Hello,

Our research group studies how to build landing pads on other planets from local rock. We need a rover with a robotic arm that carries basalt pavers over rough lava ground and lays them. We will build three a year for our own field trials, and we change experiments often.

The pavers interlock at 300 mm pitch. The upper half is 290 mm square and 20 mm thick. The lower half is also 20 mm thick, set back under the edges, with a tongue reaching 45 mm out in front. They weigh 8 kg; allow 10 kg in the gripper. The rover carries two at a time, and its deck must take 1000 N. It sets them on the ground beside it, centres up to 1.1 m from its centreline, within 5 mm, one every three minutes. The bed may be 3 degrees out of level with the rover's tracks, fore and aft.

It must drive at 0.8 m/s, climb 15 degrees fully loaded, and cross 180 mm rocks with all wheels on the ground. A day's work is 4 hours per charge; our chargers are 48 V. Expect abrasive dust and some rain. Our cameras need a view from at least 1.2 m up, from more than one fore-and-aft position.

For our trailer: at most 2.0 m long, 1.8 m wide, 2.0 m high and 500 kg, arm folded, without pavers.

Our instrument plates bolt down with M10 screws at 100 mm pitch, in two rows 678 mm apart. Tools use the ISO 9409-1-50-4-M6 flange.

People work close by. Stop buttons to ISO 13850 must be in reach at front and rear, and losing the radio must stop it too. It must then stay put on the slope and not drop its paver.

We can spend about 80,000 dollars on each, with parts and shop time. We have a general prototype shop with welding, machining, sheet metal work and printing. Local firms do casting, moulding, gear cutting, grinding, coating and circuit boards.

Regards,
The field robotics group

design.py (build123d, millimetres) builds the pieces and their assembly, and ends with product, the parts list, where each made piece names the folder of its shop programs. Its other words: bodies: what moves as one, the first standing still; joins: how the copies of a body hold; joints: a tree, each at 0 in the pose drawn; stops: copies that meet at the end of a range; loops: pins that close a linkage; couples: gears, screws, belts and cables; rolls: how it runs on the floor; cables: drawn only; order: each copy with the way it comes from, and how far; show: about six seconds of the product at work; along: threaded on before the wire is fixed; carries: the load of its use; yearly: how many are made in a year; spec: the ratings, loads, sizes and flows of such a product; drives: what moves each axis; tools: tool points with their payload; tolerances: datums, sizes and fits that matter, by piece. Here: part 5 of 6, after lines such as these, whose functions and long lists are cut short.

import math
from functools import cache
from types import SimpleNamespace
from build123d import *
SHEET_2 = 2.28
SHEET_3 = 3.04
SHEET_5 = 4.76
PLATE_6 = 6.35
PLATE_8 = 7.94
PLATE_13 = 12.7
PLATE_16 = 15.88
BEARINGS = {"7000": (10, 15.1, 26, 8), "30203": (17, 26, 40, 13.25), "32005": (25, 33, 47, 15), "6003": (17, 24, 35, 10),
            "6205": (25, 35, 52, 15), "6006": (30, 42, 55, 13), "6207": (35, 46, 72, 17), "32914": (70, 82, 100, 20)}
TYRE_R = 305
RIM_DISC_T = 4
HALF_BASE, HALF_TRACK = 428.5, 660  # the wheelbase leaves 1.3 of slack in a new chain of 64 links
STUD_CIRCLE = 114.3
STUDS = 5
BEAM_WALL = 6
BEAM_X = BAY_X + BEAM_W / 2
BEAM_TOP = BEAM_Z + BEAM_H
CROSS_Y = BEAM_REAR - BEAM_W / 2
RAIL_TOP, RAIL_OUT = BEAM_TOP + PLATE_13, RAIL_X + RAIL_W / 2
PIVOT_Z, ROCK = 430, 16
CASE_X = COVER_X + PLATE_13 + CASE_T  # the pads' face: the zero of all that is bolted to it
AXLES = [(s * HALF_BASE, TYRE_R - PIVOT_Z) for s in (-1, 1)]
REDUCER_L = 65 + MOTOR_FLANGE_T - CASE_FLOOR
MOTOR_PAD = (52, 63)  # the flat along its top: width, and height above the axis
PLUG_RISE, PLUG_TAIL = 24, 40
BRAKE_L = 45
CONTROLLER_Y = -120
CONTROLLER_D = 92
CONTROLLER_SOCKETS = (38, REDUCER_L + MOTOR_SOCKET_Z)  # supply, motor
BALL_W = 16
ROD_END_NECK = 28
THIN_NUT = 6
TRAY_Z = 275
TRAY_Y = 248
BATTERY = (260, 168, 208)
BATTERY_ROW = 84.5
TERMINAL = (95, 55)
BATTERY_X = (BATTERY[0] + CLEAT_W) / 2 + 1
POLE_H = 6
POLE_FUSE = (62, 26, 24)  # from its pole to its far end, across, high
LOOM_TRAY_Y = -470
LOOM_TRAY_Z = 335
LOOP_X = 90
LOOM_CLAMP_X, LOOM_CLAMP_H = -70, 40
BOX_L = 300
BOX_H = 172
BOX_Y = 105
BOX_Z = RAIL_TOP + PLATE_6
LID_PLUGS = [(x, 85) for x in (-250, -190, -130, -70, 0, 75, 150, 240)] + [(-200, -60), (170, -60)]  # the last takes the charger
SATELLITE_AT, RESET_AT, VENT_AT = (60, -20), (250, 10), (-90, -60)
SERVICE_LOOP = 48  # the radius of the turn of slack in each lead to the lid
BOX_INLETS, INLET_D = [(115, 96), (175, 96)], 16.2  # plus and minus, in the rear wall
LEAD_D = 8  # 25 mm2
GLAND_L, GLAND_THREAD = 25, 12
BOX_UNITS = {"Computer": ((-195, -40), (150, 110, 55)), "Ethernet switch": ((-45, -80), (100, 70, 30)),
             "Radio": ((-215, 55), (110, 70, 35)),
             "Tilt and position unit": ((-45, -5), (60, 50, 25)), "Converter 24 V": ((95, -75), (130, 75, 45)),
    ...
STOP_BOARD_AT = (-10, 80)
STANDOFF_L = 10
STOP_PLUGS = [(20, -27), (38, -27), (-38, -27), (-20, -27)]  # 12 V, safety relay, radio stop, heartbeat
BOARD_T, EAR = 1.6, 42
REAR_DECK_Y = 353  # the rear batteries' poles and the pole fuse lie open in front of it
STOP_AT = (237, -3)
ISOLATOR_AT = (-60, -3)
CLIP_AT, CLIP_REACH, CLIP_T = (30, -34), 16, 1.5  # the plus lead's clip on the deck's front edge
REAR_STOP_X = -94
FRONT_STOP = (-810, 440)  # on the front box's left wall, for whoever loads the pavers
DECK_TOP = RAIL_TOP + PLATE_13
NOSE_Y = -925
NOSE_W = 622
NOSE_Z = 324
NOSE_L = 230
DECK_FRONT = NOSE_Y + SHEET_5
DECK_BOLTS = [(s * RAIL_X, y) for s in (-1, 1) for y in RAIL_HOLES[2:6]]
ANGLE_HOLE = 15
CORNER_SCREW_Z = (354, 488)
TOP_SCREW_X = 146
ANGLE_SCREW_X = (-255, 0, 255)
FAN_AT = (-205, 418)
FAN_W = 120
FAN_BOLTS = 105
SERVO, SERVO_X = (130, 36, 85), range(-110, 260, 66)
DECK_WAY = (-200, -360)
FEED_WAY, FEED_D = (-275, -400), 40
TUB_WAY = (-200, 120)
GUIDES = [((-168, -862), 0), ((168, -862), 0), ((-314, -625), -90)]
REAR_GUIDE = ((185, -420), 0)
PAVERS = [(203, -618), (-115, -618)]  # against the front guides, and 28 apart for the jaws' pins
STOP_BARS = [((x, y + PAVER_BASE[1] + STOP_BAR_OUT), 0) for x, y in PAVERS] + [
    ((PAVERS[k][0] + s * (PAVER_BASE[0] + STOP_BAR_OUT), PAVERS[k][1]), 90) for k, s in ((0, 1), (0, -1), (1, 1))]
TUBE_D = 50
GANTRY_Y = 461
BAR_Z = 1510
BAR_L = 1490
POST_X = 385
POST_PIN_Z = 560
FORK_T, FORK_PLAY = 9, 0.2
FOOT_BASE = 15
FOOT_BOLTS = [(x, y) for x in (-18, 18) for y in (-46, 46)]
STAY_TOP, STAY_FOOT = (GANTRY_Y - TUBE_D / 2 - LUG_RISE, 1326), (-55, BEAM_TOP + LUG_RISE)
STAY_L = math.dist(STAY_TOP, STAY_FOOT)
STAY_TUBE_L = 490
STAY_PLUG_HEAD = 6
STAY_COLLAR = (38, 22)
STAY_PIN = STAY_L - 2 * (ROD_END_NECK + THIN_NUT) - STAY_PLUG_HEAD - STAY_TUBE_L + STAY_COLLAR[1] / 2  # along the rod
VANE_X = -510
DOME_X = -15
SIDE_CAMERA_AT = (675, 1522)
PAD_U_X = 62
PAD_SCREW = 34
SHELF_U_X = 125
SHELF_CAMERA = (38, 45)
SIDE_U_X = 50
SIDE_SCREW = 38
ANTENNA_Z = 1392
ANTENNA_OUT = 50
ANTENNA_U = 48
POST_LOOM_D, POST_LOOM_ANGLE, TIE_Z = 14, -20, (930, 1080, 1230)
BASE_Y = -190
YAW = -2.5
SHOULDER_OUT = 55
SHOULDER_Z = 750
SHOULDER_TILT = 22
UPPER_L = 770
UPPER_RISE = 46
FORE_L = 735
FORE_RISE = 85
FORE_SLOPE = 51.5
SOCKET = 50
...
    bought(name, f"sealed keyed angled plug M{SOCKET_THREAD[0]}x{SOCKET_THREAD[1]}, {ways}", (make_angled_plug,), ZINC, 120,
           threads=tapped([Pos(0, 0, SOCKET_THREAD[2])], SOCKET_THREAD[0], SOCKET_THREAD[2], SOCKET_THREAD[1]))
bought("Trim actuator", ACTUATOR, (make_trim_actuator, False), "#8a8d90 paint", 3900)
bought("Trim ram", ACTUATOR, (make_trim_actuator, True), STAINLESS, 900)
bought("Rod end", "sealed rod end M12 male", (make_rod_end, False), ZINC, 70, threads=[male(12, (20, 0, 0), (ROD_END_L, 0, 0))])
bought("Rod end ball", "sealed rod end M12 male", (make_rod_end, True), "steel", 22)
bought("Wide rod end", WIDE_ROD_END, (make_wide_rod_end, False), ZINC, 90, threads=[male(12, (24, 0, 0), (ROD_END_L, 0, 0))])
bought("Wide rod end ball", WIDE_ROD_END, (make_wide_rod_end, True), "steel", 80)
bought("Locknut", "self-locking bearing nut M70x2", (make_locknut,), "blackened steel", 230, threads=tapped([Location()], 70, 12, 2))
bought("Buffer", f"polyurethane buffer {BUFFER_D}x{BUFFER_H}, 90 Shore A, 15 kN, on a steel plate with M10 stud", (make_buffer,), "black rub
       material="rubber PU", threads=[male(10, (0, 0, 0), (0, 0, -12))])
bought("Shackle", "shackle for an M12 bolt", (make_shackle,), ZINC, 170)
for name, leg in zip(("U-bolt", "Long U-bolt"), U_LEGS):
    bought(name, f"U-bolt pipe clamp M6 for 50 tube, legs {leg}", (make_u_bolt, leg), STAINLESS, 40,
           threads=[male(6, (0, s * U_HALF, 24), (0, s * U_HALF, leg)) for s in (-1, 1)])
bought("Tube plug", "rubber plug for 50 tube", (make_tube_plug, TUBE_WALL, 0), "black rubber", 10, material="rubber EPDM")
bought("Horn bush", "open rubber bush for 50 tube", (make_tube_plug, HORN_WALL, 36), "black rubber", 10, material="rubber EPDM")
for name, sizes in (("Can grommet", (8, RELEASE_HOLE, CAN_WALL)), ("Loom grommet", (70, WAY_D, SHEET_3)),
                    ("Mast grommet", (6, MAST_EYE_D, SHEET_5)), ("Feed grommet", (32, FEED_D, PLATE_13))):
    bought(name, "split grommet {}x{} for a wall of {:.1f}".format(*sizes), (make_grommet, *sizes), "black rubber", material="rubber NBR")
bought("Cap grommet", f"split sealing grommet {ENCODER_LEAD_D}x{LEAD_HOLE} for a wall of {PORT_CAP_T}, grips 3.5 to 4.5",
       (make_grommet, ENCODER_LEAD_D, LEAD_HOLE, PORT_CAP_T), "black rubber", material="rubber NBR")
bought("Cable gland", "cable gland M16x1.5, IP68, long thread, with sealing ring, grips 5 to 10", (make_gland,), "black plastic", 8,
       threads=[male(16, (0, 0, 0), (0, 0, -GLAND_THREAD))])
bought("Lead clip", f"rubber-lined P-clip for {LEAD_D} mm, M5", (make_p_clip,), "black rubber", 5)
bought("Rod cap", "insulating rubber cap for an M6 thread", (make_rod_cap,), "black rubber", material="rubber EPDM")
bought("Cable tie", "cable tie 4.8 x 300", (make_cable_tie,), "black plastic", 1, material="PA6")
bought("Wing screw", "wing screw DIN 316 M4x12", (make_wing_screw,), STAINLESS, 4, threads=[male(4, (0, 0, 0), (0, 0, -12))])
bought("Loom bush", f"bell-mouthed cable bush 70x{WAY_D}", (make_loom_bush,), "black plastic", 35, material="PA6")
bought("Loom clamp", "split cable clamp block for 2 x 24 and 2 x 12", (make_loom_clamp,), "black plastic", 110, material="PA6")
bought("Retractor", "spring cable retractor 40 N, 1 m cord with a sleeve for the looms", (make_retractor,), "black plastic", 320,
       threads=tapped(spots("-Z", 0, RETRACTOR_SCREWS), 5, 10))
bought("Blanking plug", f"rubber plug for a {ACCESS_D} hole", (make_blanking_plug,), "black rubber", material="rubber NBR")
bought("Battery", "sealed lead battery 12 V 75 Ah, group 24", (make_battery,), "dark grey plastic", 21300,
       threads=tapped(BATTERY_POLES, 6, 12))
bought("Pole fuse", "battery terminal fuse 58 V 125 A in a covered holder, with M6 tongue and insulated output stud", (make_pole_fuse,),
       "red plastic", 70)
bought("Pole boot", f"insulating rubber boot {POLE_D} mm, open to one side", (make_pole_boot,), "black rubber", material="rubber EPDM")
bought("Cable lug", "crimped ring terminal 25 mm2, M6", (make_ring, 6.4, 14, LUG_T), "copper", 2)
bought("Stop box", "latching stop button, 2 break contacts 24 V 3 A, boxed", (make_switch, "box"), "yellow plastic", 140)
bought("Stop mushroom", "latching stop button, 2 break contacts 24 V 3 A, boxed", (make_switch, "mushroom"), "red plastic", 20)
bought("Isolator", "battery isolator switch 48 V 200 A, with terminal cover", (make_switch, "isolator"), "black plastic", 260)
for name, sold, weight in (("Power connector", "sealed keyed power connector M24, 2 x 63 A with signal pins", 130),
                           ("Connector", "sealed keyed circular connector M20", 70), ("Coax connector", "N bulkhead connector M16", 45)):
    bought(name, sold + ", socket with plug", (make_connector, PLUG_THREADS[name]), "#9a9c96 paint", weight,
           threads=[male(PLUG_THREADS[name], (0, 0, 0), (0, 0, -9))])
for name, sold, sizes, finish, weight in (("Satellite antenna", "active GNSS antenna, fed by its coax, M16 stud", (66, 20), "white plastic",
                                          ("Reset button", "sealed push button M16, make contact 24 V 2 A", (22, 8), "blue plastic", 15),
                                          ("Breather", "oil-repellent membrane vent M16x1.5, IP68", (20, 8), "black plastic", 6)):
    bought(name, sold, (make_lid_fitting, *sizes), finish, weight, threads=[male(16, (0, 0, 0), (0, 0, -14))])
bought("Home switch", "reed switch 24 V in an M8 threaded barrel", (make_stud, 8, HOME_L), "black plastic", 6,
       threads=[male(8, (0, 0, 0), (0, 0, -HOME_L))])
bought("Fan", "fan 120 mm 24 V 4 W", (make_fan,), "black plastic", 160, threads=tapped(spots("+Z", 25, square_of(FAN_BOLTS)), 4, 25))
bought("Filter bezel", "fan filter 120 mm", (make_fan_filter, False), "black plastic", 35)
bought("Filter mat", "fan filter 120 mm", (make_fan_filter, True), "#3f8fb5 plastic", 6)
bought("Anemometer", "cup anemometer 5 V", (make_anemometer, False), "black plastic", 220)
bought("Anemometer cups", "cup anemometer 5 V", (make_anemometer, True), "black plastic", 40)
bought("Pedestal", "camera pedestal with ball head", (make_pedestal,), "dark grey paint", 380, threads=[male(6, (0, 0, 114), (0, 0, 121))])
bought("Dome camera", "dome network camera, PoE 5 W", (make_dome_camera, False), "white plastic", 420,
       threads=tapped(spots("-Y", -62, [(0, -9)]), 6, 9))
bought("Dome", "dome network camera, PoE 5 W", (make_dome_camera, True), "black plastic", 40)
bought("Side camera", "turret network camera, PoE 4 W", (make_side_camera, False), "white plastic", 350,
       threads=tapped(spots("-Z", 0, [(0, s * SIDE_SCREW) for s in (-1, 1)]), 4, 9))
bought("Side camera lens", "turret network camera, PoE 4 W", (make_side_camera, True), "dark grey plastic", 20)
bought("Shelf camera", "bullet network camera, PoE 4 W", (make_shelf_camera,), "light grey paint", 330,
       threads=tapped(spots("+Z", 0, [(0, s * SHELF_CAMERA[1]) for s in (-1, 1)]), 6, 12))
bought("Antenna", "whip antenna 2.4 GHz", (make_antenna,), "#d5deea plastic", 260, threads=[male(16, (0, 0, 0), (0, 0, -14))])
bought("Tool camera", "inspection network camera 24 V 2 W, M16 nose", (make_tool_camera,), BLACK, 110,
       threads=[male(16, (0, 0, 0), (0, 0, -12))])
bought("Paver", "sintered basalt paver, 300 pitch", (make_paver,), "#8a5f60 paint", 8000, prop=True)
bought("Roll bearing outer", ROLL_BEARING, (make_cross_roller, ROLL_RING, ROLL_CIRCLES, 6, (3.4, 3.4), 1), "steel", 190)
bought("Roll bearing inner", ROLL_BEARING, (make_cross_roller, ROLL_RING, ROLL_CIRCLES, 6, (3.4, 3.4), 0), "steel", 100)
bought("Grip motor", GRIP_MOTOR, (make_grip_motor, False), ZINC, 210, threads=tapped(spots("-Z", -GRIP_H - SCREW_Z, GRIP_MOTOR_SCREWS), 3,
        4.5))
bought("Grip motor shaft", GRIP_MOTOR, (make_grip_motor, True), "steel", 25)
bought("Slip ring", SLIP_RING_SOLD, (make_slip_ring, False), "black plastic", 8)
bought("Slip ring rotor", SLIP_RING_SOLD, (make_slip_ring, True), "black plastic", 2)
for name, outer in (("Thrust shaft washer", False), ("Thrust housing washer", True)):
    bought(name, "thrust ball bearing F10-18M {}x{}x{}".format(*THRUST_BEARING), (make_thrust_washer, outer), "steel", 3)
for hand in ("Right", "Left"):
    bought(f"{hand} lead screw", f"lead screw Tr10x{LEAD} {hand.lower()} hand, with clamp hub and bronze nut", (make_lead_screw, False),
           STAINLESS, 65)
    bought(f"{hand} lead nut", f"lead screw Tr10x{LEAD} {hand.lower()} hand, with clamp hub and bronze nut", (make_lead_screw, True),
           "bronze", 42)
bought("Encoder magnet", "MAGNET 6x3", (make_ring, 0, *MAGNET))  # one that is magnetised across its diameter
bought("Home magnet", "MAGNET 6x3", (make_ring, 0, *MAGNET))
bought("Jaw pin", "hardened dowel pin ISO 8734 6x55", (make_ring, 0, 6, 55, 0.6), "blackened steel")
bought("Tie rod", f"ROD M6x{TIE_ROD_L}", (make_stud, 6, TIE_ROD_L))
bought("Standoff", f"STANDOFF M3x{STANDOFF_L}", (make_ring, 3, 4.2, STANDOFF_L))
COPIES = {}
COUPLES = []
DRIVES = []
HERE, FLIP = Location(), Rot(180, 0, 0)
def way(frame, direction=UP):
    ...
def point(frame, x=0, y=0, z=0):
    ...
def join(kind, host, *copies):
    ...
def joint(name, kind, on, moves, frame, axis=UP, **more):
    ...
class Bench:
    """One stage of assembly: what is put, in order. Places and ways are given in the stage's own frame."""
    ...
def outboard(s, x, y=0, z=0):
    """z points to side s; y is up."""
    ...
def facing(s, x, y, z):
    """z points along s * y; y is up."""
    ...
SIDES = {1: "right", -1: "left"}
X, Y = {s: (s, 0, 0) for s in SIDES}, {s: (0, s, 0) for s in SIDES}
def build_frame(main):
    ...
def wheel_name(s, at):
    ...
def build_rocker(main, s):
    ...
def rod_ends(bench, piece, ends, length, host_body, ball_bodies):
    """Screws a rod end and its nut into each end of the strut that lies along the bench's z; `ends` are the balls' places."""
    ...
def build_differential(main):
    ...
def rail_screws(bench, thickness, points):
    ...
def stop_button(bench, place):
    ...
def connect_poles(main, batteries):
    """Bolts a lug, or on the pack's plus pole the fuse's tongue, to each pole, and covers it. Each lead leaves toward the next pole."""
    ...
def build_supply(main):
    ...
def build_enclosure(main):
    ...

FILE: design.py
def build_wheels(main):
    for s in SIDES:
        for at in AXLES:
            name, centre = wheel_name(s, at), outboard(s, HALF_TRACK, s * at[0], TYRE_R)
            main.unit(X[s], 280, ("Tyre", centre * (FLIP if at[0] > 0 else HERE), name), ("Rim", centre, name))
            main.nuts(12, [centre * p for p in spots("+Z", RIM_DISC + RIM_DISC_T, circle_of(STUD_CIRCLE, STUDS))], body=name)


LEFT_POST = Pos(-POST_X, GANTRY_Y) * Rot(0, 0, POST_LOOM_ANGLE)


def build_gantry(main):
    gantry = main.aside("gantry")
    bar = gantry.put("Gantry bar", outboard(1, 0, GANTRY_Y, BAR_Z))
    posts = {}
    for s in SIDES:  # TIG fillets
        post = posts[s] = gantry.put("Gantry post", Pos(s * POST_X, GANTRY_Y, POST_PIN_Z), DOWN, 40)
        brace = gantry.put("Knee brace", facing(-s, s * (POST_X - TUBE_D / 2), GANTRY_Y, BAR_Z - TUBE_D / 2), (-s, 0, -1), 40)
        join("weld", post, bar, brace, gantry.put("Post lug", Location(Plane((s * POST_X, GANTRY_Y - TUBE_D / 2, STAY_TOP[1]), UP, X[1])),
                Y[-1], 20))
        join("weld", bar, brace)
        foot = Pos(s * BEAM_X, GANTRY_Y, BEAM_TOP) * Rot(0, 0, 90 - 90 * s)
        main.put("Post foot", foot)
        main.screws(8, FOOT_BASE + BEAM_WALL + PLATE_13 + 2, [foot * p for p in spots("+Z", FOOT_BASE, FOOT_BOLTS)])
    for s in SIDES:
        join("glue", posts[s], gantry.put("Post plug", Pos(s * POST_X, GANTRY_Y, POST_PIN_Z), DOWN, 60))
        join("press", bar, gantry.put("Tube plug", outboard(s, BAR_L / 2, GANTRY_Y, BAR_Z), X[s], 20))
    main.take(gantry, UP, 80)
    for s in SIDES:
        fork = TUBE_D / 2 + FORK_PLAY + FORK_T
        main.bolt(outboard(s, POST_X, GANTRY_Y, POST_PIN_Z), fork, -fork)
        x = POST_X + PLATE_8 / 2 + BALL_W / 2
        ends = [outboard(s, x, *at) for at in (STAY_FOOT, STAY_TOP)]
        stay = main.aside(f"{SIDES[s]} stay", frame=Location(Plane(ends[0].position, X[s], ends[1].position - ends[0].position)))
        start = ROD_END_NECK + THIN_NUT
        sleeve = Pos(0, 0, STAY_L - start - STAY_PLUG_HEAD - STAY_TUBE_L)
        join("glue", stay.put("Stay tube", sleeve), stay.put("Stay plug", sleeve * Pos(0, 0, STAY_TUBE_L), UP, 30))
        stay.put("Stay collar", sleeve, DOWN, 30)
        stay.put("Stay rod", Pos(0, 0, start), DOWN, 180)
        stay.screws(6, 30, spots("+X", STAY_COLLAR[0] / 2, [(0, start + STAY_PIN)]))
        rod_ends(stay, "Rod end", ends, STAY_L, "frame", ("frame", "frame"))
        main.take(stay, X[s], 30)
        for end in ends:
            main.bolt(end, BALL_W / 2, -BALL_W / 2 - PLATE_8)
    join("tie", posts[-1], *main.put("Cable tie", [LEFT_POST * Pos(0, 0, z) for z in TIE_Z], None, in_place="tied"))
    r = TUBE_D / 2
    for piece, x in (("Sensor pad", VANE_X), ("Camera pad", DOME_X)):
        axis = Pos(x, GANTRY_Y, BAR_Z)
        main.clamp(piece, axis * Pos(0, 0, r), axis, PLATE_6, (-PAD_U_X, PAD_U_X), bar)
        top = axis * Pos(0, 0, r + PLATE_6)
        if x == VANE_X:
            main.unit(UP, 30, ("Anemometer", top), ("Anemometer cups", top, "wind cups"))
            joint("wind cups", "hinge", "frame", "wind cups", top * Pos(0, 0, 88))
        else:
            main.put("Pedestal", top)
        main.screws(5, 10, [top * p for p in spots("+Z", 5, [(0, s * PAD_SCREW) for s in SIDES])])
    camera = facing(-1, DOME_X, GANTRY_Y - 9, BAR_Z + r + PLATE_6 + 114 + 62)
    main.unit(UP, 20, ("Dome camera", camera), ("Dome", camera))
    under = Pos(0, GANTRY_Y, BAR_Z) * FLIP
    shelf = main.aside("shelf", frame=Pos(0, GANTRY_Y, BAR_Z - r - PLATE_6))
    shelf.put("Camera shelf")
    shelf.put("Shelf camera", [Pos(s * SHELF_CAMERA[0], 0, 0) for s in SIDES], DOWN, 20)
    shelf.screws(6, PLATE_6 + 11, spots("+Z", PLATE_6, square_of(2 * SHELF_CAMERA[0], 2 * SHELF_CAMERA[1])), "ISO7380")
    main.take(shelf, DOWN, 60)
    main.clamp(None, None, under, PLATE_6, (-SHELF_U_X, SHELF_U_X), bar)
    axis = facing(-1, SIDE_CAMERA_AT[0], GANTRY_Y, BAR_Z)
    side = main.aside("side camera", frame=axis * Pos(0, 0, r))
    side.put("Side plate", Pos(0, SIDE_CAMERA_AT[1] - BAR_Z))
    side.unit(UP, 20, ("Side camera", Pos(0, 0, SHEET_5)), ("Side camera lens", Pos(0, -12, SHEET_5)))
    side.screws(4, SHEET_5 + 8, spots("-Z", 0, [(0, s * SIDE_SCREW) for s in SIDES]), "ISO7380")
    main.take(side, Y[-1], 60)
    main.clamp(None, None, axis, SHEET_5, (-SIDE_U_X, SIDE_U_X), bar)
    main.clamp("Antenna bracket", Pos(POST_X, GANTRY_Y - r, ANTENNA_Z), facing(-1, POST_X, GANTRY_Y, ANTENNA_Z + ANTENNA_U) * Rot(0, 0, 90),
               SHEET_5, (0,), posts[1])
    main.put("Antenna", Pos(POST_X, GANTRY_Y - r - ANTENNA_OUT, ANTENNA_Z + SHEET_5), UP, 25)
    main.nuts(16, spots("-Z", ANTENNA_Z, [(POST_X, GANTRY_Y - r - ANTENNA_OUT)]), "ISO4035", travel=15)


def build_joint(axis, j, frame, body, link, turn, ends=None):
    """A worm joint on the bench. `body` carries its housing; its hub belongs to `link` and stands at `turn`."""
    bench, worm_body, hub_at = Bench(f"{axis} joint", body, frame), f"{axis} worm", Rot(0, 0, turn)
    motor = axis.split()[0].title()
    housing = bench.put(f"{j.name} housing")
    ring = Pos(0, 0, -BEARING_SINK)
    bench.unit(UP, 30, (f"{j.name} bearing outer", ring), (f"{j.name} bearing inner", ring * hub_at, link))
    top = j.ring_top + j.carrier[1]
    join("press", bench.put(f"{j.name} seal carrier", HERE, UP, 40), bench.put(f"{j.name} seal", Pos(0, 0, top - j.seal[2]), UP, 15))
    seat = top - j.ring_m - 0.5
    bench.screws(j.ring_m, seat + min(j.wall, BEARING_SINK + 2.8 * j.ring_m) - 0.1, spots("+Z", seat, circle_of(j.circles[1], j.holes)))
    hub = bench.aside("hub", link, hub_at)
    core = hub.put(f"{j.name} hub")
    join("press", core, *hub.dowels(j.ring_m, j.dowel_l, spots("+Z", j.ring_top + 1, dowel_places(j))))
    bench.take(hub, UP, j.depth + 45)
    wheel = bench.put(f"{j.name} worm wheel", hub_at * Pos(0, 0, j.worm_z), DOWN, 70, link)
    join("press", core, wheel)  # warmed to 150 C, and pushed up to the hub's shoulder
    bench.put(f"{j.name} shim", Pos(0, 0, j.tail_top), DOWN, 50, link)
    join("press", core, bench.bearing(j.tail, Pos(0, 0, j.tail_end), DOWN, 45, link)[0])
    join("glue", core, bench.put("Encoder magnet", Pos(0, 0, j.nose), DOWN, 10, link))
    drive, cap = (spots(outward(j, x), x, [(j.reach, j.worm_z)])[0] for x in ends or j.ends)
    width = BEARINGS[j.bearing][3]
    worm = bench.put(f"{j.name} worm", drive, way(cap), 180, worm_body)
    for face in (cap, drive):
        join("press", worm, bench.bearing(j.bearing, face * Pos(0, 0, -PILOT - width), way(face), 25, worm_body)[0])
    bench.put(f"{j.name} worm cap", cap, way(cap), 15)
    bench.screws(j.flange_m, 7.5 + 2 * j.flange_m, [cap * p for p in spots("+Z", 6, square_of(j.flange_bolts))])
    if j.crank:
        bench.put("Worm plug", cap * Pos(0, 0, 6), way(cap), 12)
    gearmotor = bench.aside("gearmotor", frame=drive)
    fixed_parts = [(f"{motor} {kind}", HERE) for kind in ("gearhead", "motor flange", "motor", "brake") if f"{motor} {kind}" in PIECES]
    head, *_, shaft = gearmotor.unit(None, 0, *fixed_parts, (f"{motor} motor shaft", HERE, worm_body))
    if j.key:
        gearmotor.key(j.shaft_d, j.key, Pos(0, 0, key_place(j)), worm_body)
    bench.take(gearmotor, way(drive), 45)
    bench.screws(j.flange_m, 6.5 + 2 * j.flange_m, [drive * p for p in spots("+Z", 5, square_of(j.flange_bolts))])
    if not j.tube:
        join("press", housing, *bench.dowels(*MOUNT_DOWEL, spots("-Z", DOWEL_DEPTH - j.depth, MOUNT_DOWELS)))
    back = Pos(0, 0, -j.depth)
    lid = bench.aside("cover", frame=back)
    join("press", lid.put(f"{j.name} cover"), lid.put("Nose seal", Pos(0, 0, PORT_Z + NOSE_SEAL[2]) * FLIP, DOWN, 15))
    bench.take(lid, DOWN, 45)  # over the grease, with flange sealant, as are carrier, caps and gearhead
    head_t = COVER_T if j.tube else COVER_T - j.cover_m - 0.5
    bench.screws(j.cover_m, head_t + 2.25 * j.cover_m + 0.5, spots("-Z", -j.depth - head_t, j.cover_holes),
                 "ISO7380" if j.tube else "ISO4762")
    encoder = bench.aside("encoder", frame=back)
    join("snap", encoder.put("Encoder cap"), encoder.put("Cap grommet", Pos(*ENCODER_LEAD, CAP_Z), DOWN, 15))
    encoder.put("Encoder board", Pos(0, 0, BOARD_Z), UP, 15)
    encoder.screws(2.5, 6, spots("+Z", BOARD_Z + BOARD_T, ENCODER_HOLES))
    bench.take(encoder, DOWN, 15)
    bench.screws(3, 20, spots("-Z", CAP_Z - j.depth, PORT_SCREWS), "ISO7380")
    joint(worm_body, "hinge", body, worm_body, frame * drive * Pos(0, 0, -abs(j.ends[0])))
    # worm and wheel are bought as a matched set, not as a cased reducer
    COUPLES.append({"follows": worm_body, "drive": axis, "ratio": j.teeth, "between": [worm, wheel], "unit": True})
    return bench, housing, [head, shaft], frame * Pos(0, 0, j.link_z) * hub_at


def bolt_link(bench, j, face, thickness, body):
    bench.screws(j.ring_m, thickness + j.link_z - j.ring_top + 2.5 * j.ring_m,
                 [face * p for p in spots("+Z", thickness, circle_of(j.circles[0], j.holes))], body=body)


def arm_axis(name, on, moves, frame, axis, limits, by, rated, peak, speed, **more):
    joint(name, "hinge", on, moves, frame, axis, range=limits, **more)
    DRIVES.append({"joint": name, "by": by, "rated": rated, "peak": peak, "speed": speed, "brake": True})


RAISED = {"shoulder": 90}  # the arm is raised clear of the tray and the tyres before it slews or folds
BASE = Pos(0, BASE_Y, DECK_TOP + COVER_T + BIG.depth) * Rot(0, 0, 180)
TURRET = Pos(0, BASE_Y, TURRET_Z) * Rot(0, 0, YAW)
SHOULDER = TURRET * facing(-1, SHOULDER_OUT, CHEEK_Y - COVER_T - BIG.depth, SHOULDER_Z - TURRET_Z) * Rot(0, 0, -SHOULDER_TILT)
UPPER = SHOULDER * Pos(0, 0, BIG.link_z) * Rot(0, 0, SHOULDER_TILT)
ELBOW = UPPER * Pos(UPPER_L, UPPER_RISE - MID.tube[0], FITTING_BLOCK / 2 + MID.tube[1]) * Rot(0, 180, 0)
FORE = ELBOW * Pos(0, 0, MID.link_z) * Rot(0, 0, FORE_SLOPE)
WRIST = FORE * Pos(-FORE_L, FORE_RISE - SMALL.tube[0], FITTING_BLOCK / 2 + SMALL.tube[1]) * Rot(0, 180, 0)
HAND = WRIST * Pos(0, 0, SMALL.link_z) * Rot(0, 0, FORE_SLOPE)

TOOL = HAND * Pos(ROLL_AT[0], -PLATE_DROP, -ROLL_AT[1]) * Rot(-90, 0, 0)
GRIPPER = TOOL * Rot(0, 0, JAW_ANGLE) * Pos(0, 0, FLANGE_Z)
MAST = TOOL * facing(-1, *MAST_AT, 0)
TOWER = Pos(*PINION_AT) * Rot(0, 0, PINION_ANGLE + 180)
HORN = SHOULDER * Pos(0, HORN_Y, -BIG.depth - COVER_T - PLATE_16 - TUBE_D / 2)


def build_deck(main):
    deck = main.aside("deck")
    plate = deck.put("Deck", Pos(0, 0, RAIL_TOP))
    join("glue", plate, deck.put("Loom bush", Pos(*DECK_WAY, RAIL_TOP), UP, 25))
    join("snap", plate, deck.put("Feed grommet", Pos(*FEED_WAY, RAIL_TOP), UP, 25))
    deck.put("Paver stop", [Pos(*at, DECK_TOP) * Rot(0, 0, turn) for at, turn in STOP_BARS], UP, 20)
    deck.screws(6, 2 * PLATE_13, spots("+Z", DECK_TOP + PLATE_13, stop_bar_screws()), "ISO7380")
    base, _, by, _ = build_joint("base", BIG, BASE, "frame", "turret", 180 + YAW, BIG.ends[::-1])
    deck.take(base, UP, 40)
    deck.screws(8, PLATE_13 + COVER_T + 18, spots("-Z", RAIL_TOP, on_deck(MOUNT_BOLTS)))
    arm_axis("base", "frame", "turret", BASE * Pos(0, 0, BIG.ring_top / 2), UP, [-150 - 90 - YAW, 150 - 90 - YAW], by, 120, 190, 10,
             after=RAISED)
    nose = main.aside("front box")
    tub = nose.put("Front tub", Pos(0, DECK_FRONT, NOSE_Z))
    join("snap", tub, nose.put("Loom grommet", facing(1, TUB_WAY[0], DECK_FRONT + NOSE_L - SHEET_3, NOSE_Z + TUB_WAY[1]), Y[1], 15))
    middle, inside = sum(CORNER_SCREW_Z) / 2, NOSE_W / 2 - SHEET_3
    nose.put("Servo drive", [Pos(x, DECK_FRONT + NOSE_L / 2, NOSE_Z + SHEET_3) * Rot(0, 0, 90) for x in SERVO_X], UP, 220)
    nose.screws(4, 10, spots("-Z", NOSE_Z, [(x, DECK_FRONT + y) for x, y in servo_screws()]), "ISO7380")
    nose.put("Long angle", Pos(0, DECK_FRONT, NOSE_Z + SHEET_3), Y[-1], 40)
    nose.screws(6, 10, spots("-Z", NOSE_Z, [(x, NOSE_ROWS[0]) for x in ANGLE_SCREW_X]), "ISO7380")
    rear = DECK_FRONT + NOSE_L
    nose.put("Long angle", Pos(0, rear - SHEET_3, RAIL_TOP) * FLIP, UP, 40)
    nose.screws(6, 10, spots("+Y", rear, [(s * TOP_SCREW_X, RAIL_TOP - ANGLE_HOLE) for s in SIDES]), "ISO7380")
    for s, side in ((1, "+X"), (-1, "-X")):
        nose.put("Corner angle", Location(Plane((s * inside, DECK_FRONT, middle), (0, 0, s), X[-s])), Y[-1], 40)
        nose.screws(6, 10, spots(side, s * NOSE_W / 2, [(NOSE_ROWS[0], z) for z in CORNER_SCREW_Z]), "ISO7380", black=True)
    stop_button(nose, outboard(-1, NOSE_W / 2, *FRONT_STOP))
    deck.take(nose, DOWN, 40)
    deck.put("Long angle", Pos(0, DECK_FRONT, RAIL_TOP) * Rot(0, 180, 0), Y[-1], 40)
    deck.screws(6, 12, spots("+Z", DECK_TOP - 7, [(x, y) for x in ANGLE_SCREW_X for y in NOSE_ROWS]))
    front = main.aside("front plate", frame=facing(-1, 0, DECK_FRONT, 0))
    front.put("Front plate")
    front.put("Fan", Pos(*FAN_AT) * FLIP, DOWN, 30)
    front.unit(UP, 20, ("Filter bezel", Pos(*FAN_AT, SHEET_5)), ("Filter mat", Pos(*FAN_AT, SHEET_5)))
    front.screws(4, 20, spots("+Z", SHEET_5 + 5, square_of(FAN_BOLTS, at=FAN_AT)))
    deck.take(front, Y[-1], 50)
    deck.screws(6, 12, spots("-Y", NOSE_Y, front_screws()), "ISO7380", black=True)
    for piece, t, places in (("Paver guide", SHEET_5, GUIDES), ("Rear guide", PLATE_6, [REAR_GUIDE])):
        deck.put(piece, [Pos(*at, DECK_TOP) * Rot(0, 0, turn) * facing(1, 0, 0, 0) for at, turn in places], UP, 30)
        deck.screws(6, 16, spots("+Z", DECK_TOP + t, [p for at, turn in places for p in guide_screws(at, turn)]), "ISO7380")
    main.take(deck, UP, 300)
    rail_screws(main, PLATE_13, DECK_BOLTS)


def build_link(bench, fitting, piece, j, face, rise, mouth, length, housing, far):
    """Bonds and screws a link's tube into the joint at its far end and into its fitting."""
    s, half = math.copysign(1, mouth), FITTING_BLOCK / 2
    axis = bench.frame.inverse() * face * Location(Plane((mouth - s * SOCKET, rise, half), (0, 1, 0), (s, 0, 0)))
    link = bench.put(piece, axis, way(axis, DOWN), 260)
    join("glue", link, housing, bench.put(fitting, bench.frame.inverse() * face, way(axis, DOWN), 60))
    top = max(p[1] for p in far.outline) - far.tube[0]
    bench.screws(5, FITTING_BLOCK, [axis * p for d in TUBE_SCREWS
                                    for p in spots("+X", half, [(0, SOCKET - d)]) + spots("+X", top, [(0, length - SOCKET + d)])])
    bench.screws(5, FITTING_BLOCK, [axis * p for p in spots("+Y", half, [(0, SOCKET - d) for d in FITTING_SCREWS])])


def build_tool():
    tool = Bench("tool", "wrist", TOOL)
    tool.put("Tool plate")
    ring, turn = Pos(0, 0, -ROLL_SINK), Rot(0, 0, JAW_ANGLE)
    tool.unit(UP, 20, ("Roll bearing outer", ring), ("Roll bearing inner", ring * turn, "gripper"))
    tower = tool.aside("tower", frame=TOWER)
    column = tower.put("Roll tower")
    tower.bearing(PINION_BEARING, Pos(0, 0, -PILOT), DOWN, 20, "roll pinion")
    motor = Pos(0, 0, TOWER_H)
    head, *_, shaft = tower.unit(UP, 40, *((f"Roll {kind}", motor) for kind in ("gearhead", "motor", "brake")),
                                 ("Roll motor shaft", motor, "roll pinion"))
    tower.screws(4, 14, spots("+Z", TOWER_H + 5, square_of(MID.flange_bolts)))
    tool.take(tower, UP, 20)
    tool.screws(4, TOOL_T - 10 + 10, spots("-Z", 10 - TOOL_T, TOWER_SCREWS))
    pinion = tool.put("Roll pinion", TOWER, DOWN, 110, "roll pinion")
    join("press", pinion, tool.dowels(*CROSS_PIN, [TOWER * p for p in spots("+X", -CROSS_PIN[1] / 2, [(0, CROSS_PIN_Z)])], "roll pinion"))
    for s, side in ((1, "+X"), (-1, "-X")):
        hole = TOWER * spots(side, s * TOWER_D / 2, [(0, CROSS_PIN_Z)])[0]
        join("press", column, tool.put("Blanking plug", hole, way(hole), 10))
    wheel = tool.aside("gear", "gripper", turn)
    gear = wheel.put("Roll gear")
    join("glue", gear, wheel.put("Home magnet", Pos(*HOME_AT, GEAR_Z + GEAR_T - MAGNET[1]), UP, 10))
    tool.take(wheel, DOWN, 40)
    tool.put("Home switch", Pos(*HOME_AT, GEAR_Z + GEAR_T + 1 + HOME_L), UP, 15)
    tool.nuts(8, spots("+Z", 0, [HOME_AT]), "ISO4035")
    tool.screws(3, ROLL_RING[3] + 8, [turn * p for p in spots("+Z", ROLL_TOP, circle_of(ROLL_CIRCLES[0], 6))], body="gripper")
    cap = Pos(0, 0, ROLL_TOP + RING_CAP_T)
    tool.put("Slip ring cap", Pos(0, 0, ROLL_TOP), UP, 20)
    tool.screws(3, RING_CAP_T + ROLL_RING[3] + 4, [cap * Pos(*at) for at in circle_of(ROLL_CIRCLES[1], 6)])
    tool.unit(UP, 20, ("Slip ring", cap), ("Slip ring rotor", cap, "gripper"))
    tool.screws(2.5, 6, [cap * p for p in spots("+Z", SLIP_RING_FLANGE[1], circle_of(SLIP_RING_CIRCLE, 3))])
    bracket = tool.aside("bracket")
    join("press", bracket.put("Wrist bracket", TOOL.inverse() * HAND),
         *bracket.dowels(*BRACKET_DOWEL, spots("-Z", DOWEL_DEPTH, BRACKET_PINS)))
    tool.take(bracket, UP, 20)
    tool.screws(6, TOOL_T - 9 + 14, spots("-Z", 9 - TOOL_T, BRACKET_SCREWS))
    tool.put("Tool cover", Pos(0, 0, -TOOL_T - SHEET_3), DOWN, 20)
    tool.screws(4, 10, spots("-Z", -TOOL_T - SHEET_3, TOOL_SCREWS), "ISO7380")
    joint("roll pinion", "hinge", "wrist", "roll pinion", TOOL * TOWER * Pos(0, 0, 5))
    COUPLES.append({"follows": "roll pinion", "drive": "tool roll", "ratio": -ROLL_TEETH / PINION_TEETH, "between": [pinion, gear]})
    return tool, [head, shaft]


def build_gripper(main):
    bench = Bench("gripper", "gripper", GRIPPER)
    bench.steps = main.steps
    case = bench.aside("body")
    join("press", case.put("Gripper body"), case.diamond_pin(FLANGE_PIN, Pos(FLANGE_CIRCLE / 2, 0, 0)))
    bench.take(case, DOWN, 25)
    bench.screws(6, GRIP_ROOF + 12, spots("-Z", -GRIP_ROOF, circle_of(FLANGE_CIRCLE, 4, 45)))
    drive = bench.aside("drive", frame=Pos(0, 0, SCREW_Z))
    by = drive.unit(None, 0, ("Grip motor", HERE), ("Grip motor shaft", HERE, "lead screws"))
    sets = {}
    for s in SIDES:
        hand, along = SIDES[s].title(), Location(Plane((0, 0, 0), Y[1], X[s]))
        screw = drive.put(f"{hand} lead screw", along, X[s], 20, "lead screws")
        drive.unit(X[s], 95, ("Thrust shaft washer", along * Pos(0, 0, SCREW_HUB), "lead screws"),
                   ("Thrust housing washer", along * Pos(0, 0, SCREW_HUB + THRUST_BEARING[2] / 2)))
        drive.put("Thrust plate", along * Pos(0, 0, THRUST_WALL - THRUST_PLATE[1]), X[s], 95)
        sets[s] = [screw, drive.put(f"{hand} lead nut", along, X[s], 50, f"{SIDES[s]} jaw")]
    # the hubs are clamped with the bearings snug, so that the body takes the jaws' force and the motor's shaft only the torque
    join("clamp", by[1], *(pair[0] for pair in sets.values()))
    bench.take(drive, DOWN, 30)
    for s in SIDES:
        name = f"{SIDES[s]} jaw"
        jaw = bench.aside(name, name, Rot(0, 0, 90 - 90 * s))
        jaw.put("Jaw")
        tip = jaw.put("Jaw tip", Pos(JAW_OUT, 0, SCREW_Z), X[1], 20)
        jaw.screws(5, TIP[0] - 8 + 15, spots("+X", JAW_OUT + TIP[0] - 8, [(t * TIP_SCREW, SCREW_Z) for t in SIDES]))
        join("press", tip, *jaw.put("Jaw pin", spots("-Z", SCREW_Z + TIP[2] / 2, [(JAW_OUT + TIP_PIN[0], t * TIP_PIN[1]) for t in SIDES]),
                                    UP, 60))
        bench.take(jaw, DOWN, 30)
        joint("grip" if s > 0 else name, "slide", "gripper", name, GRIPPER * Pos(s * NUT_X, 0, SCREW_Z), X[s],
              range=[-JAW_TRAVEL, JAW_TRAVEL])
    bench.put("Gripper cover", Pos(0, 0, -GRIP_H - SHEET_2), DOWN, 10)
    bench.screws(3, 8, spots("-Z", -GRIP_H - SHEET_2, GRIP_SCREWS), "ISO7380")
    bench.screws(3, 6, spots("-Z", -GRIP_H - SHEET_2, GRIP_MOTOR_SCREWS), "ISO7380")
    joint("lead screws", "hinge", "gripper", "lead screws", GRIPPER * Pos(0, 0, SCREW_Z), X[1])
    COUPLES.append({"follows": "lead screws", "drive": "grip", "ratio": -360 / LEAD, "between": sets[1], "unit": True})
    COUPLES.append({"follows": "left jaw", "drive": "lead screws", "ratio": -LEAD / 360, "between": sets[-1][::-1], "unit": True})
    # 1 N m on two lead screws that are 31% efficient gives 970 N for both jaws together; the rating is 400 N a jaw
    DRIVES.append({"joint": "grip", "by": by, "rated": 800, "peak": 950, "speed": 5, "brake": True})


def build_arm(main):
    turret = Bench("turret", "turret", TURRET)
    turret.put("Turret foot")
    cheek = turret.aside("cheek", frame=facing(-1, 0, CHEEK_Y + PLATE_16, TURRET_T))
    first, second = spots("-Y", DOWEL_DEPTH, [(x, PLATE_16 / 2) for x in CHEEK_DOWELS])
    join("press", cheek.put("Turret cheek"), cheek.dowels(*CHEEK_DOWEL, [first]), cheek.diamond_pin(CHEEK_PIN, second * Pos(0, 0, DOWEL_DEPTH)))
    turret.take(cheek, UP, 20)
    turret.screws(8, TURRET_T - 8.5 + 19, spots("-Z", 8.5, [(x, CHEEK_Y + PLATE_16 / 2) for x in CHEEK_BOLTS]))
    turret.put("Connector", Pos(*TURRET_PLUG, TURRET_T), UP, 20)
    horn = TURRET.inverse() * HORN
    mouth = horn * spots("-X", -10, [(0, 0)])[0]
    pipe = turret.put("Cable horn", mouth, Y[1], 20)
    turret.clamp(None, None, horn, PLATE_16, HORN_U_X, pipe)
    for end in (mouth * FLIP, mouth * Pos(0, 0, HORN_L)):
        join("press", pipe, turret.put("Horn bush", end, way(end), 20))
    main.take(turret, UP, 40)
    bolt_link(main, BIG, TURRET, TURRET_T - 8.5, "turret")
    shoulder, _, by, _ = build_joint("shoulder", BIG, SHOULDER, "turret", "upper arm", SHOULDER_TILT)
    main.take(shoulder, way(SHOULDER), 60)
    main.screws(8, PLATE_16 + COVER_T + 18, [SHOULDER * p for p in spots("-Z", -BIG.depth - COVER_T - PLATE_16, MOUNT_BOLTS)],
                body="turret")
    arm_axis("shoulder", "turret", "upper arm", SHOULDER * Pos(0, 0, BIG.ring_top / 2), UP, [-10, 100], by, 500, 600, 6)
    elbow, housing, by, _ = build_joint("elbow", MID, ELBOW, "upper arm", "forearm", FORE_SLOPE)
    build_link(elbow, "Shoulder fitting", "Upper tube", BIG, UPPER, UPPER_RISE, UPPER_SOCKET, UPPER_TUBE_L, housing, MID)
    main.take(elbow, way(UPPER), 60)
    bolt_link(main, BIG, UPPER, FITTING_T, "upper arm")
    arm_axis("elbow", "upper arm", "forearm", ELBOW * Pos(0, 0, MID.ring_top / 2), UP, [-FORE_SLOPE, ELBOW_FOLD], by, 215, 280, 9,
             after=RAISED)
    wrist, housing, by, _ = build_joint("wrist pitch", SMALL, WRIST, "forearm", "wrist", FORE_SLOPE)
    build_link(wrist, "Forearm fitting", "Forearm tube", MID, FORE, FORE_RISE, -FORE_SOCKET, FORE_TUBE_L, housing, SMALL)
    main.take(wrist, way(FORE), 30)
    bolt_link(main, MID, FORE, FITTING_T, "forearm")
    arm_axis("wrist pitch", "forearm", "wrist", WRIST * Pos(0, 0, SMALL.ring_top / 2), UP, [90 - FORE_SLOPE - 100, 90 - FORE_SLOPE + 100],
             by, 30, 34, 20)
    tool, by = build_tool()
    main.take(tool, way(HAND), 60)
    bolt_link(main, SMALL, HAND, BRACKET_T, "wrist")
    main.put("Tool camera", TOOL * Pos(*EYE_AT), UP, 20, "wrist")
    join("snap", main.put("Cable mast", MAST, UP, 20, "wrist"), main.put("Mast grommet", MAST * Pos(*MAST_EYE), way(MAST), 15, "wrist"))
    main.screws(4, 12, [TOOL * p for p in spots("+Z", SHEET_5, MAST_SCREWS)], "ISO7380", "wrist")
    arm_axis("tool roll", "wrist", "gripper", TOOL * Pos(0, 0, 4), UP, [-180, 180], by, 15, 30, 20)
    build_gripper(main)


MAIN = Bench("rover", "frame")
build_frame(MAIN)
for side in SIDES:
    build_rocker(MAIN, side)
build_differential(MAIN)
REAR_BATTERIES = build_supply(MAIN)
build_gantry(MAIN)
build_enclosure(MAIN)
build_wheels(MAIN)
build_deck(MAIN)
build_arm(MAIN)
connect_poles(MAIN, REAR_BATTERIES)  # the pack is closed last, from above, and is broken there first
join("rests", "Deck-1", *MAIN.put("Paver", [Pos(x, y, DECK_TOP) for x, y in PAVERS], UP, 260))


# ================================================================ cables
CABLES = []
RED = "red rubber"
BLUE = "#2f7fc0 plastic"
GREY = "grey plastic"
PALE = "white plastic"


def run(body, frame, *points):
    return [(body, Vector(point(frame, *p))) for p in points]


def straight(body, frame, at, z0, z1):
    """Through a hole along the frame's z."""
    return [(*p, way(frame, UP if z1 > z0 else DOWN)) for p in run(body, frame, (*at, z0), (*at, z1))]


def cable(d, start, points, end, finish="black rubber"):
    """Leaves its first point along `start`, and reaches its last along `end`. A point in a hole brings its own heading."""
    headings = [start, *(p[2] if p[2:] else b[1] - a[1] for a, p, b in zip(points, points[1:], points[2:])), end]
    CABLES.append({"d": d, "finish": finish, "through": [[body, [round(v, 1) for v in p], [round(v, 3) for v in Vector(h).normalized()]]
            for (body, p, *_), h in zip(points, headings)]})


def fixed(*points):
    return run("frame", HERE, *points)


def socket(unit, s, y=0):
    (u, v), (length, _, height) = BOX_UNITS[unit]
    return u + s * (length / 2 - 9), BOX_Y + v + y, BOX_Z + SHEET_2 + height + 8


def servo_socket(k, s, x=0):
    return SERVO_X[k] + x, DECK_FRONT + NOSE_L / 2 + s * (SERVO[0] / 2 - 9), NOSE_Z + SHEET_3 + SERVO[2] + 8


def plug(k, z=60, y=0):
    return LID_PLUGS[k][0], BOX_Y + LID_PLUGS[k][1] + y, BOX_Z + BOX_H + SHEET_5 + z


def under_lid(at):
    return at[0], BOX_Y + at[1], BOX_Z + BOX_H + SHEET_5 - 14


def arch(d, a, b, rise, finish="black rubber"):
    cable(d, UP, fixed(a, ((a[0] + b[0]) / 2, (a[1] + b[1]) / 2, max(a[2], b[2]) + rise), b), DOWN, finish)


def to_lid(d, a, b, finish="black rubber"):
    """From a unit in the enclosure to a fitting in its lid, with a turn of slack: the lid can be stood on its rear edge."""
    span = Vector(b[0] - a[0], b[1] - a[1])
    ahead, entry = span.normalized(), Vector(*b[:2]) - span.normalized() * min(30, span.length / 2)
    aside = max((ahead.cross(Vector(0, 0, s)) for s in SIDES), key=lambda v: v.dot(Vector(-b[0] / 8, BOX_Y - b[1])))
    turn = [("frame", entry + (ahead * sin + aside * (1 - cos)) * SERVICE_LOOP + Vector(0, 0, BOX_Z + 100 + 7 * k), ahead * cos + aside * sin)
            for k, (cos, sin) in enumerate(circle_of(2, 4) + [(1, 0)])]
    cable(d, UP, fixed(a) + turn + fixed(b), UP, finish)


def wire_supply():
    z, (front, rear) = TRAY_Z + SHEET_3 + BATTERY[2] + POLE_H + 4, (TRAY_Y + s * (BATTERY_ROW - TERMINAL[1]) for s in (-1, 1))
    near, far = BATTERY_X - TERMINAL[0], BATTERY_X + TERMINAL[0]
    for y in (front, rear):
        cable(LEAD_D, X[1], fixed((6 - near, y, z), (near - 6, y, z)), X[1])
    cable(LEAD_D, Y[1], fixed((far, front + 6, z), (far, rear - 6, z)), Y[1])
    # both of the isolator's leads leave forward, away from the tie rod and out from under the deck
    studs = [(ISOLATOR_AT[0] + s * 9, REAR_DECK_Y + ISOLATOR_AT[1] - 20, z + 12) for s in (-1, 1)]
    cable(LEAD_D, X[1], fixed((POLE_FUSE[0] - far, rear, z + 4), (-115, rear + 6, z + 8), studs[0]), Y[1], RED)
    clip = [(CLIP_AT[0] + s * 6, REAR_DECK_Y + CLIP_AT[1] - CLIP_REACH, RAIL_TOP + PLATE_13 - LEAD_D / 2) for s in (-1, 1)]
    wall = BOX_Y + BOX_L / 2
    plus, minus = ([(*p, Y[-1]) for p in fixed((x, wall + GLAND_L, BOX_Z + v), (x, wall - GLAND_THREAD, BOX_Z + v))] for x, v in BOX_INLETS)
    cable(LEAD_D, Y[-1], fixed(studs[1]) + [(*p, X[1]) for p in fixed((-18, 298, z + 20), *clip)]
          + [(*p, UP) for p in fixed((BOX_INLETS[0][0] - 12, 313, 582))] + plus
          + fixed((135, 190, 634), (170, 135, 622), socket("Main fuse", 1, 7)), DOWN, RED)
    cable(LEAD_D, (1, -1, 0), fixed((4 - far, front - 4, z), (-180, 196, z + 2), (0, 196, z + 2), (110, 200, z + 2), (165, 250, z + 2))
          + [(*p, UP) for p in fixed((BOX_INLETS[1][0], 302, 545), (BOX_INLETS[1][0], 310, 588))] + minus
          + fixed((178, 175, 630), (181, 122, 618), socket("Main fuse", 1, -6)), DOWN)
    arch(8, socket("Main fuse", -1, 6), socket("Contactor", 1, -6), 62, RED)
    arch(8, socket("Contactor", -1), socket("Second contactor", 1), 40, RED)
    arch(8, socket("Second contactor", -1), socket("Branch fuses", 1, 6), 30, RED)
    arch(8, socket("Main fuse", -1, -6), socket("Branch fuses", 1, -6), 36)
    # a plus and a minus core each: the left side, the arm, the trim actuator, the right side, the charger
    x, y, top = socket("Branch fuses", -1)
    for k, d, a in ((0, 6, (x, y + 6, top)), (8, 4.5, (x, y - 6, top)), (4, 3, (x + 16, y, top - 8)), (6, 6, (x + 30, y, top - 8)),
                    (9, 4, socket("Main fuse", -1, 8))):
        for s, finish in ((1, RED), (-1, "black rubber")):
            to_lid(d, (a[0], a[1] + s * d / 2, a[2]), plug(k, -9, s * d / 2), finish)
    arch(4, socket("Branch fuses", 1), socket("Shunt regulator", -1), 50, RED)
    arch(4, socket("Converter 24 V", -1, -8), socket("Safety relay", 1, 4), 52, RED)
    for source, y, finish in ((socket("Computer", 1), 6, GREY), (socket("Safety relay", -1, 4), -6, "yellow rubber")):
        bus = [plug(k, -9, y) for k in (8, 0, 4, 6)]  # CAN, and the switched 24 V for brakes and STO, from plug to plug
        to_lid(4, source, bus[0], finish)
        for a, b in zip(bus, bus[1:]):
            cable(4, DOWN, fixed(a, ((a[0] + b[0]) / 2, (a[1] + b[1]) / 2 + 14, a[2] - 34), b), UP, finish)
    to_lid(4, socket("Converter 24 V", -1, 8), plug(8, -9, -6), RED)
    to_lid(4, socket("Ethernet switch", -1, -8), plug(8, -9, -6), BLUE)
    for unit, y, rise in (("Converter 24 V", -9, 40), ("Converter 12 V", -5, 34), ("Converter 5 V", 0, 24)):
        arch(4, socket("Main fuse", -1, y), socket(unit, 1), rise, RED)
    for source, y, load, s, rise in (("Converter 24 V", 0, "Ethernet switch", 1, 20), ("Converter 12 V", -6, "Computer", 1, 45),
            ("Converter 12 V", 6, "Radio", 1, 55), ("Converter 5 V", 0, "Tilt and position unit", 1, 18)):
        arch(4, socket(source, -1, y), socket(load, s), rise, RED)
    for y, unit, rise in ((-8, "Ethernet switch", 45), (0, "Tilt and position unit", 35), (8, "Radio", 35)):
        arch(4, socket("Computer", -1, y), socket(unit, -1), rise, BLUE)
    board = [(STOP_BOARD_AT[0] + x, BOX_Y + STOP_BOARD_AT[1] + y, BOX_Z + STANDOFF_L + BOARD_T) for x, y in STOP_PLUGS]
    for a, b, rise in zip(board, (socket("Converter 12 V", -1), socket("Safety relay", 1, -9), socket("Radio", 1, 8),
                                  socket("Computer", 1, 8)), (30, 26, 28, 24)):
        arch(4, a, b, rise, GREY)
    for y, unit, rise in ((0, "Contactor", 38), (8, "Second contactor", 48)):  # coil and mirror contact
        arch(5, socket("Safety relay", 1, y), socket(unit, 1, 8), rise, GREY)
    for y, end in ((8, plug(5, -9)), (0, plug(8, -9, -10)), (-8, under_lid(RESET_AT))):  # rear buttons, front button, reset
        to_lid(5, socket("Safety relay", -1, y), end, GREY)
    to_lid(3, socket("Tilt and position unit", 1, 8), under_lid(SATELLITE_AT))
    for k, source in ((1, socket("Ethernet switch", -1, 8)), (2, socket("Computer", 1, -8)), (3, socket("Radio", 1, -8)),
                      (7, socket("Ethernet switch", 1, 8))):
        to_lid(4, source, plug(k, -9), GREY)
    stop = RAIL_TOP + PLATE_13 + 20
    cable(6, UP, fixed(plug(5), (85, 235, 795), (110, 290, 700), (140, 330, 580), (STOP_AT[0] - 32, REAR_DECK_Y + STOP_AT[1], stop)), X[1])
    cable(6, X[1], fixed((-NOSE_W / 2, *FRONT_STOP), (-250, -812, 452), (-170, -800, 452), servo_socket(0, 1, -14)), DOWN)
    cable(6, Y[1], fixed((STOP_AT[0], REAR_DECK_Y + STOP_AT[1] + 32, stop), (190, 440, 532), (60, 470, 512),
                         (REAR_STOP_X + 32, CROSS_Y, BEAM_TOP + 20)), X[-1])


def wire_drives():
    for s, k in ((1, 6), (-1, 0)):
        rocker, x = f"{SIDES[s]} rocker", plug(k)[0]
        case, motor = outboard(s, CASE_X, 0, PIVOT_Z), REDUCER_L + MOTOR_END
        out, tail = CONTROLLER_D / 2 + 2 + PLUG_RISE, CONTROLLER_Y + PLUG_TAIL
        supply, phases = CONTROLLER_SOCKETS
        cable(16, UP, fixed(plug(k), (x + s * 60, 165, 825), (s * 380, 140, 738), (s * 465, 115, 600))
              + run(rocker, case, (s * 102, 75, supply - 12), (s * 90, -5, supply), (s * out, tail, supply)), DOWN)
        cable(14, Y[1], run(rocker, case, (s * PLUG_TAIL, MOTOR_PAD[1] + 2 + PLUG_RISE, phases))
              + [(*p, DOWN) for p in run(rocker, case, (s * 95, 34, phases))] + run(rocker, case, (s * out, tail, phases)), DOWN)
        cable(3, X[s], run(rocker, case, (-1.6, LEAD_DUCT[1], motor - 34), (-1.6, LEAD_DUCT[1], motor + 20)), X[s], RED)
        cable(3, X[s], straight(rocker, case, (1.6, LEAD_DUCT[1]), motor - 34, motor + BRAKE_L)
              + run(rocker, case, (1.6, -25, motor + BRAKE_L + 16)), UP, GREY)
    cable(8, UP, fixed(plug(4), (0, 235, 810), (-20, 380, 740), (-60, 490, 630)) + run("trim case", COPIES["Trim actuator-1"][1],
            (325, -58, -40), (295, -60, 0), (250, -60, 0)), X[1])
    cable(5, X[1], fixed((FAN_AT[0] + FAN_W / 2, DECK_FRONT + 14, FAN_AT[1] + 35), servo_socket(0, -1, -9)), DOWN)
    for k in range(len(SERVO_X) - 1):
        arch(6, servo_socket(k, 1, 7), servo_socket(k + 1, 1, -7), 26, RED)


def from_box(dx, dy):
    """Out through the front box's rear wall; (dx, dy) is the place in the bundle."""
    x, z = TUB_WAY[0] + dx, NOSE_Z + TUB_WAY[1] - dy
    return [(*p, Y[1]) for p in fixed((x, DECK_FRONT + NOSE_L, z))]


def feed_way(dx, dy, side):
    """What stands still goes from the front box up through a grommet of its own."""
    at = (FEED_WAY[0] + side, FEED_WAY[1])
    return from_box(dx, dy) + fixed((at[0] + 8, -500, NOSE_Z + TUB_WAY[1] - dy - 8)) + straight("frame", HERE, at, RAIL_TOP, DECK_TOP)


def slew_way(dx, dy, r):
    """What goes to the turret is clamped on the loom tray, makes a loop of radius r there, and rises through the bell-mouthed bush.
    The arm draws the loop out as it slews, and the retractor draws it back."""
    z = LOOM_TRAY_Z + SHEET_2 + LOOM_CLAMP_H / 2
    clamped = [(*p, X[1]) for p in fixed(*((LOOM_CLAMP_X + s * 15, LOOM_TRAY_Y - r, z) for s in (-1, 1)))]
    loop = fixed(*((*polar(r, a, (LOOP_X, LOOM_TRAY_Y)), z) for a in range(-90, 91, 45)), (-80, LOOM_TRAY_Y + r, z + 25))
    return from_box(dx, dy) + clamped + loop + straight("frame", HERE, (DECK_WAY[0] + dx, DECK_WAY[1] + dy), RAIL_TOP - 4, DECK_TOP + 6)
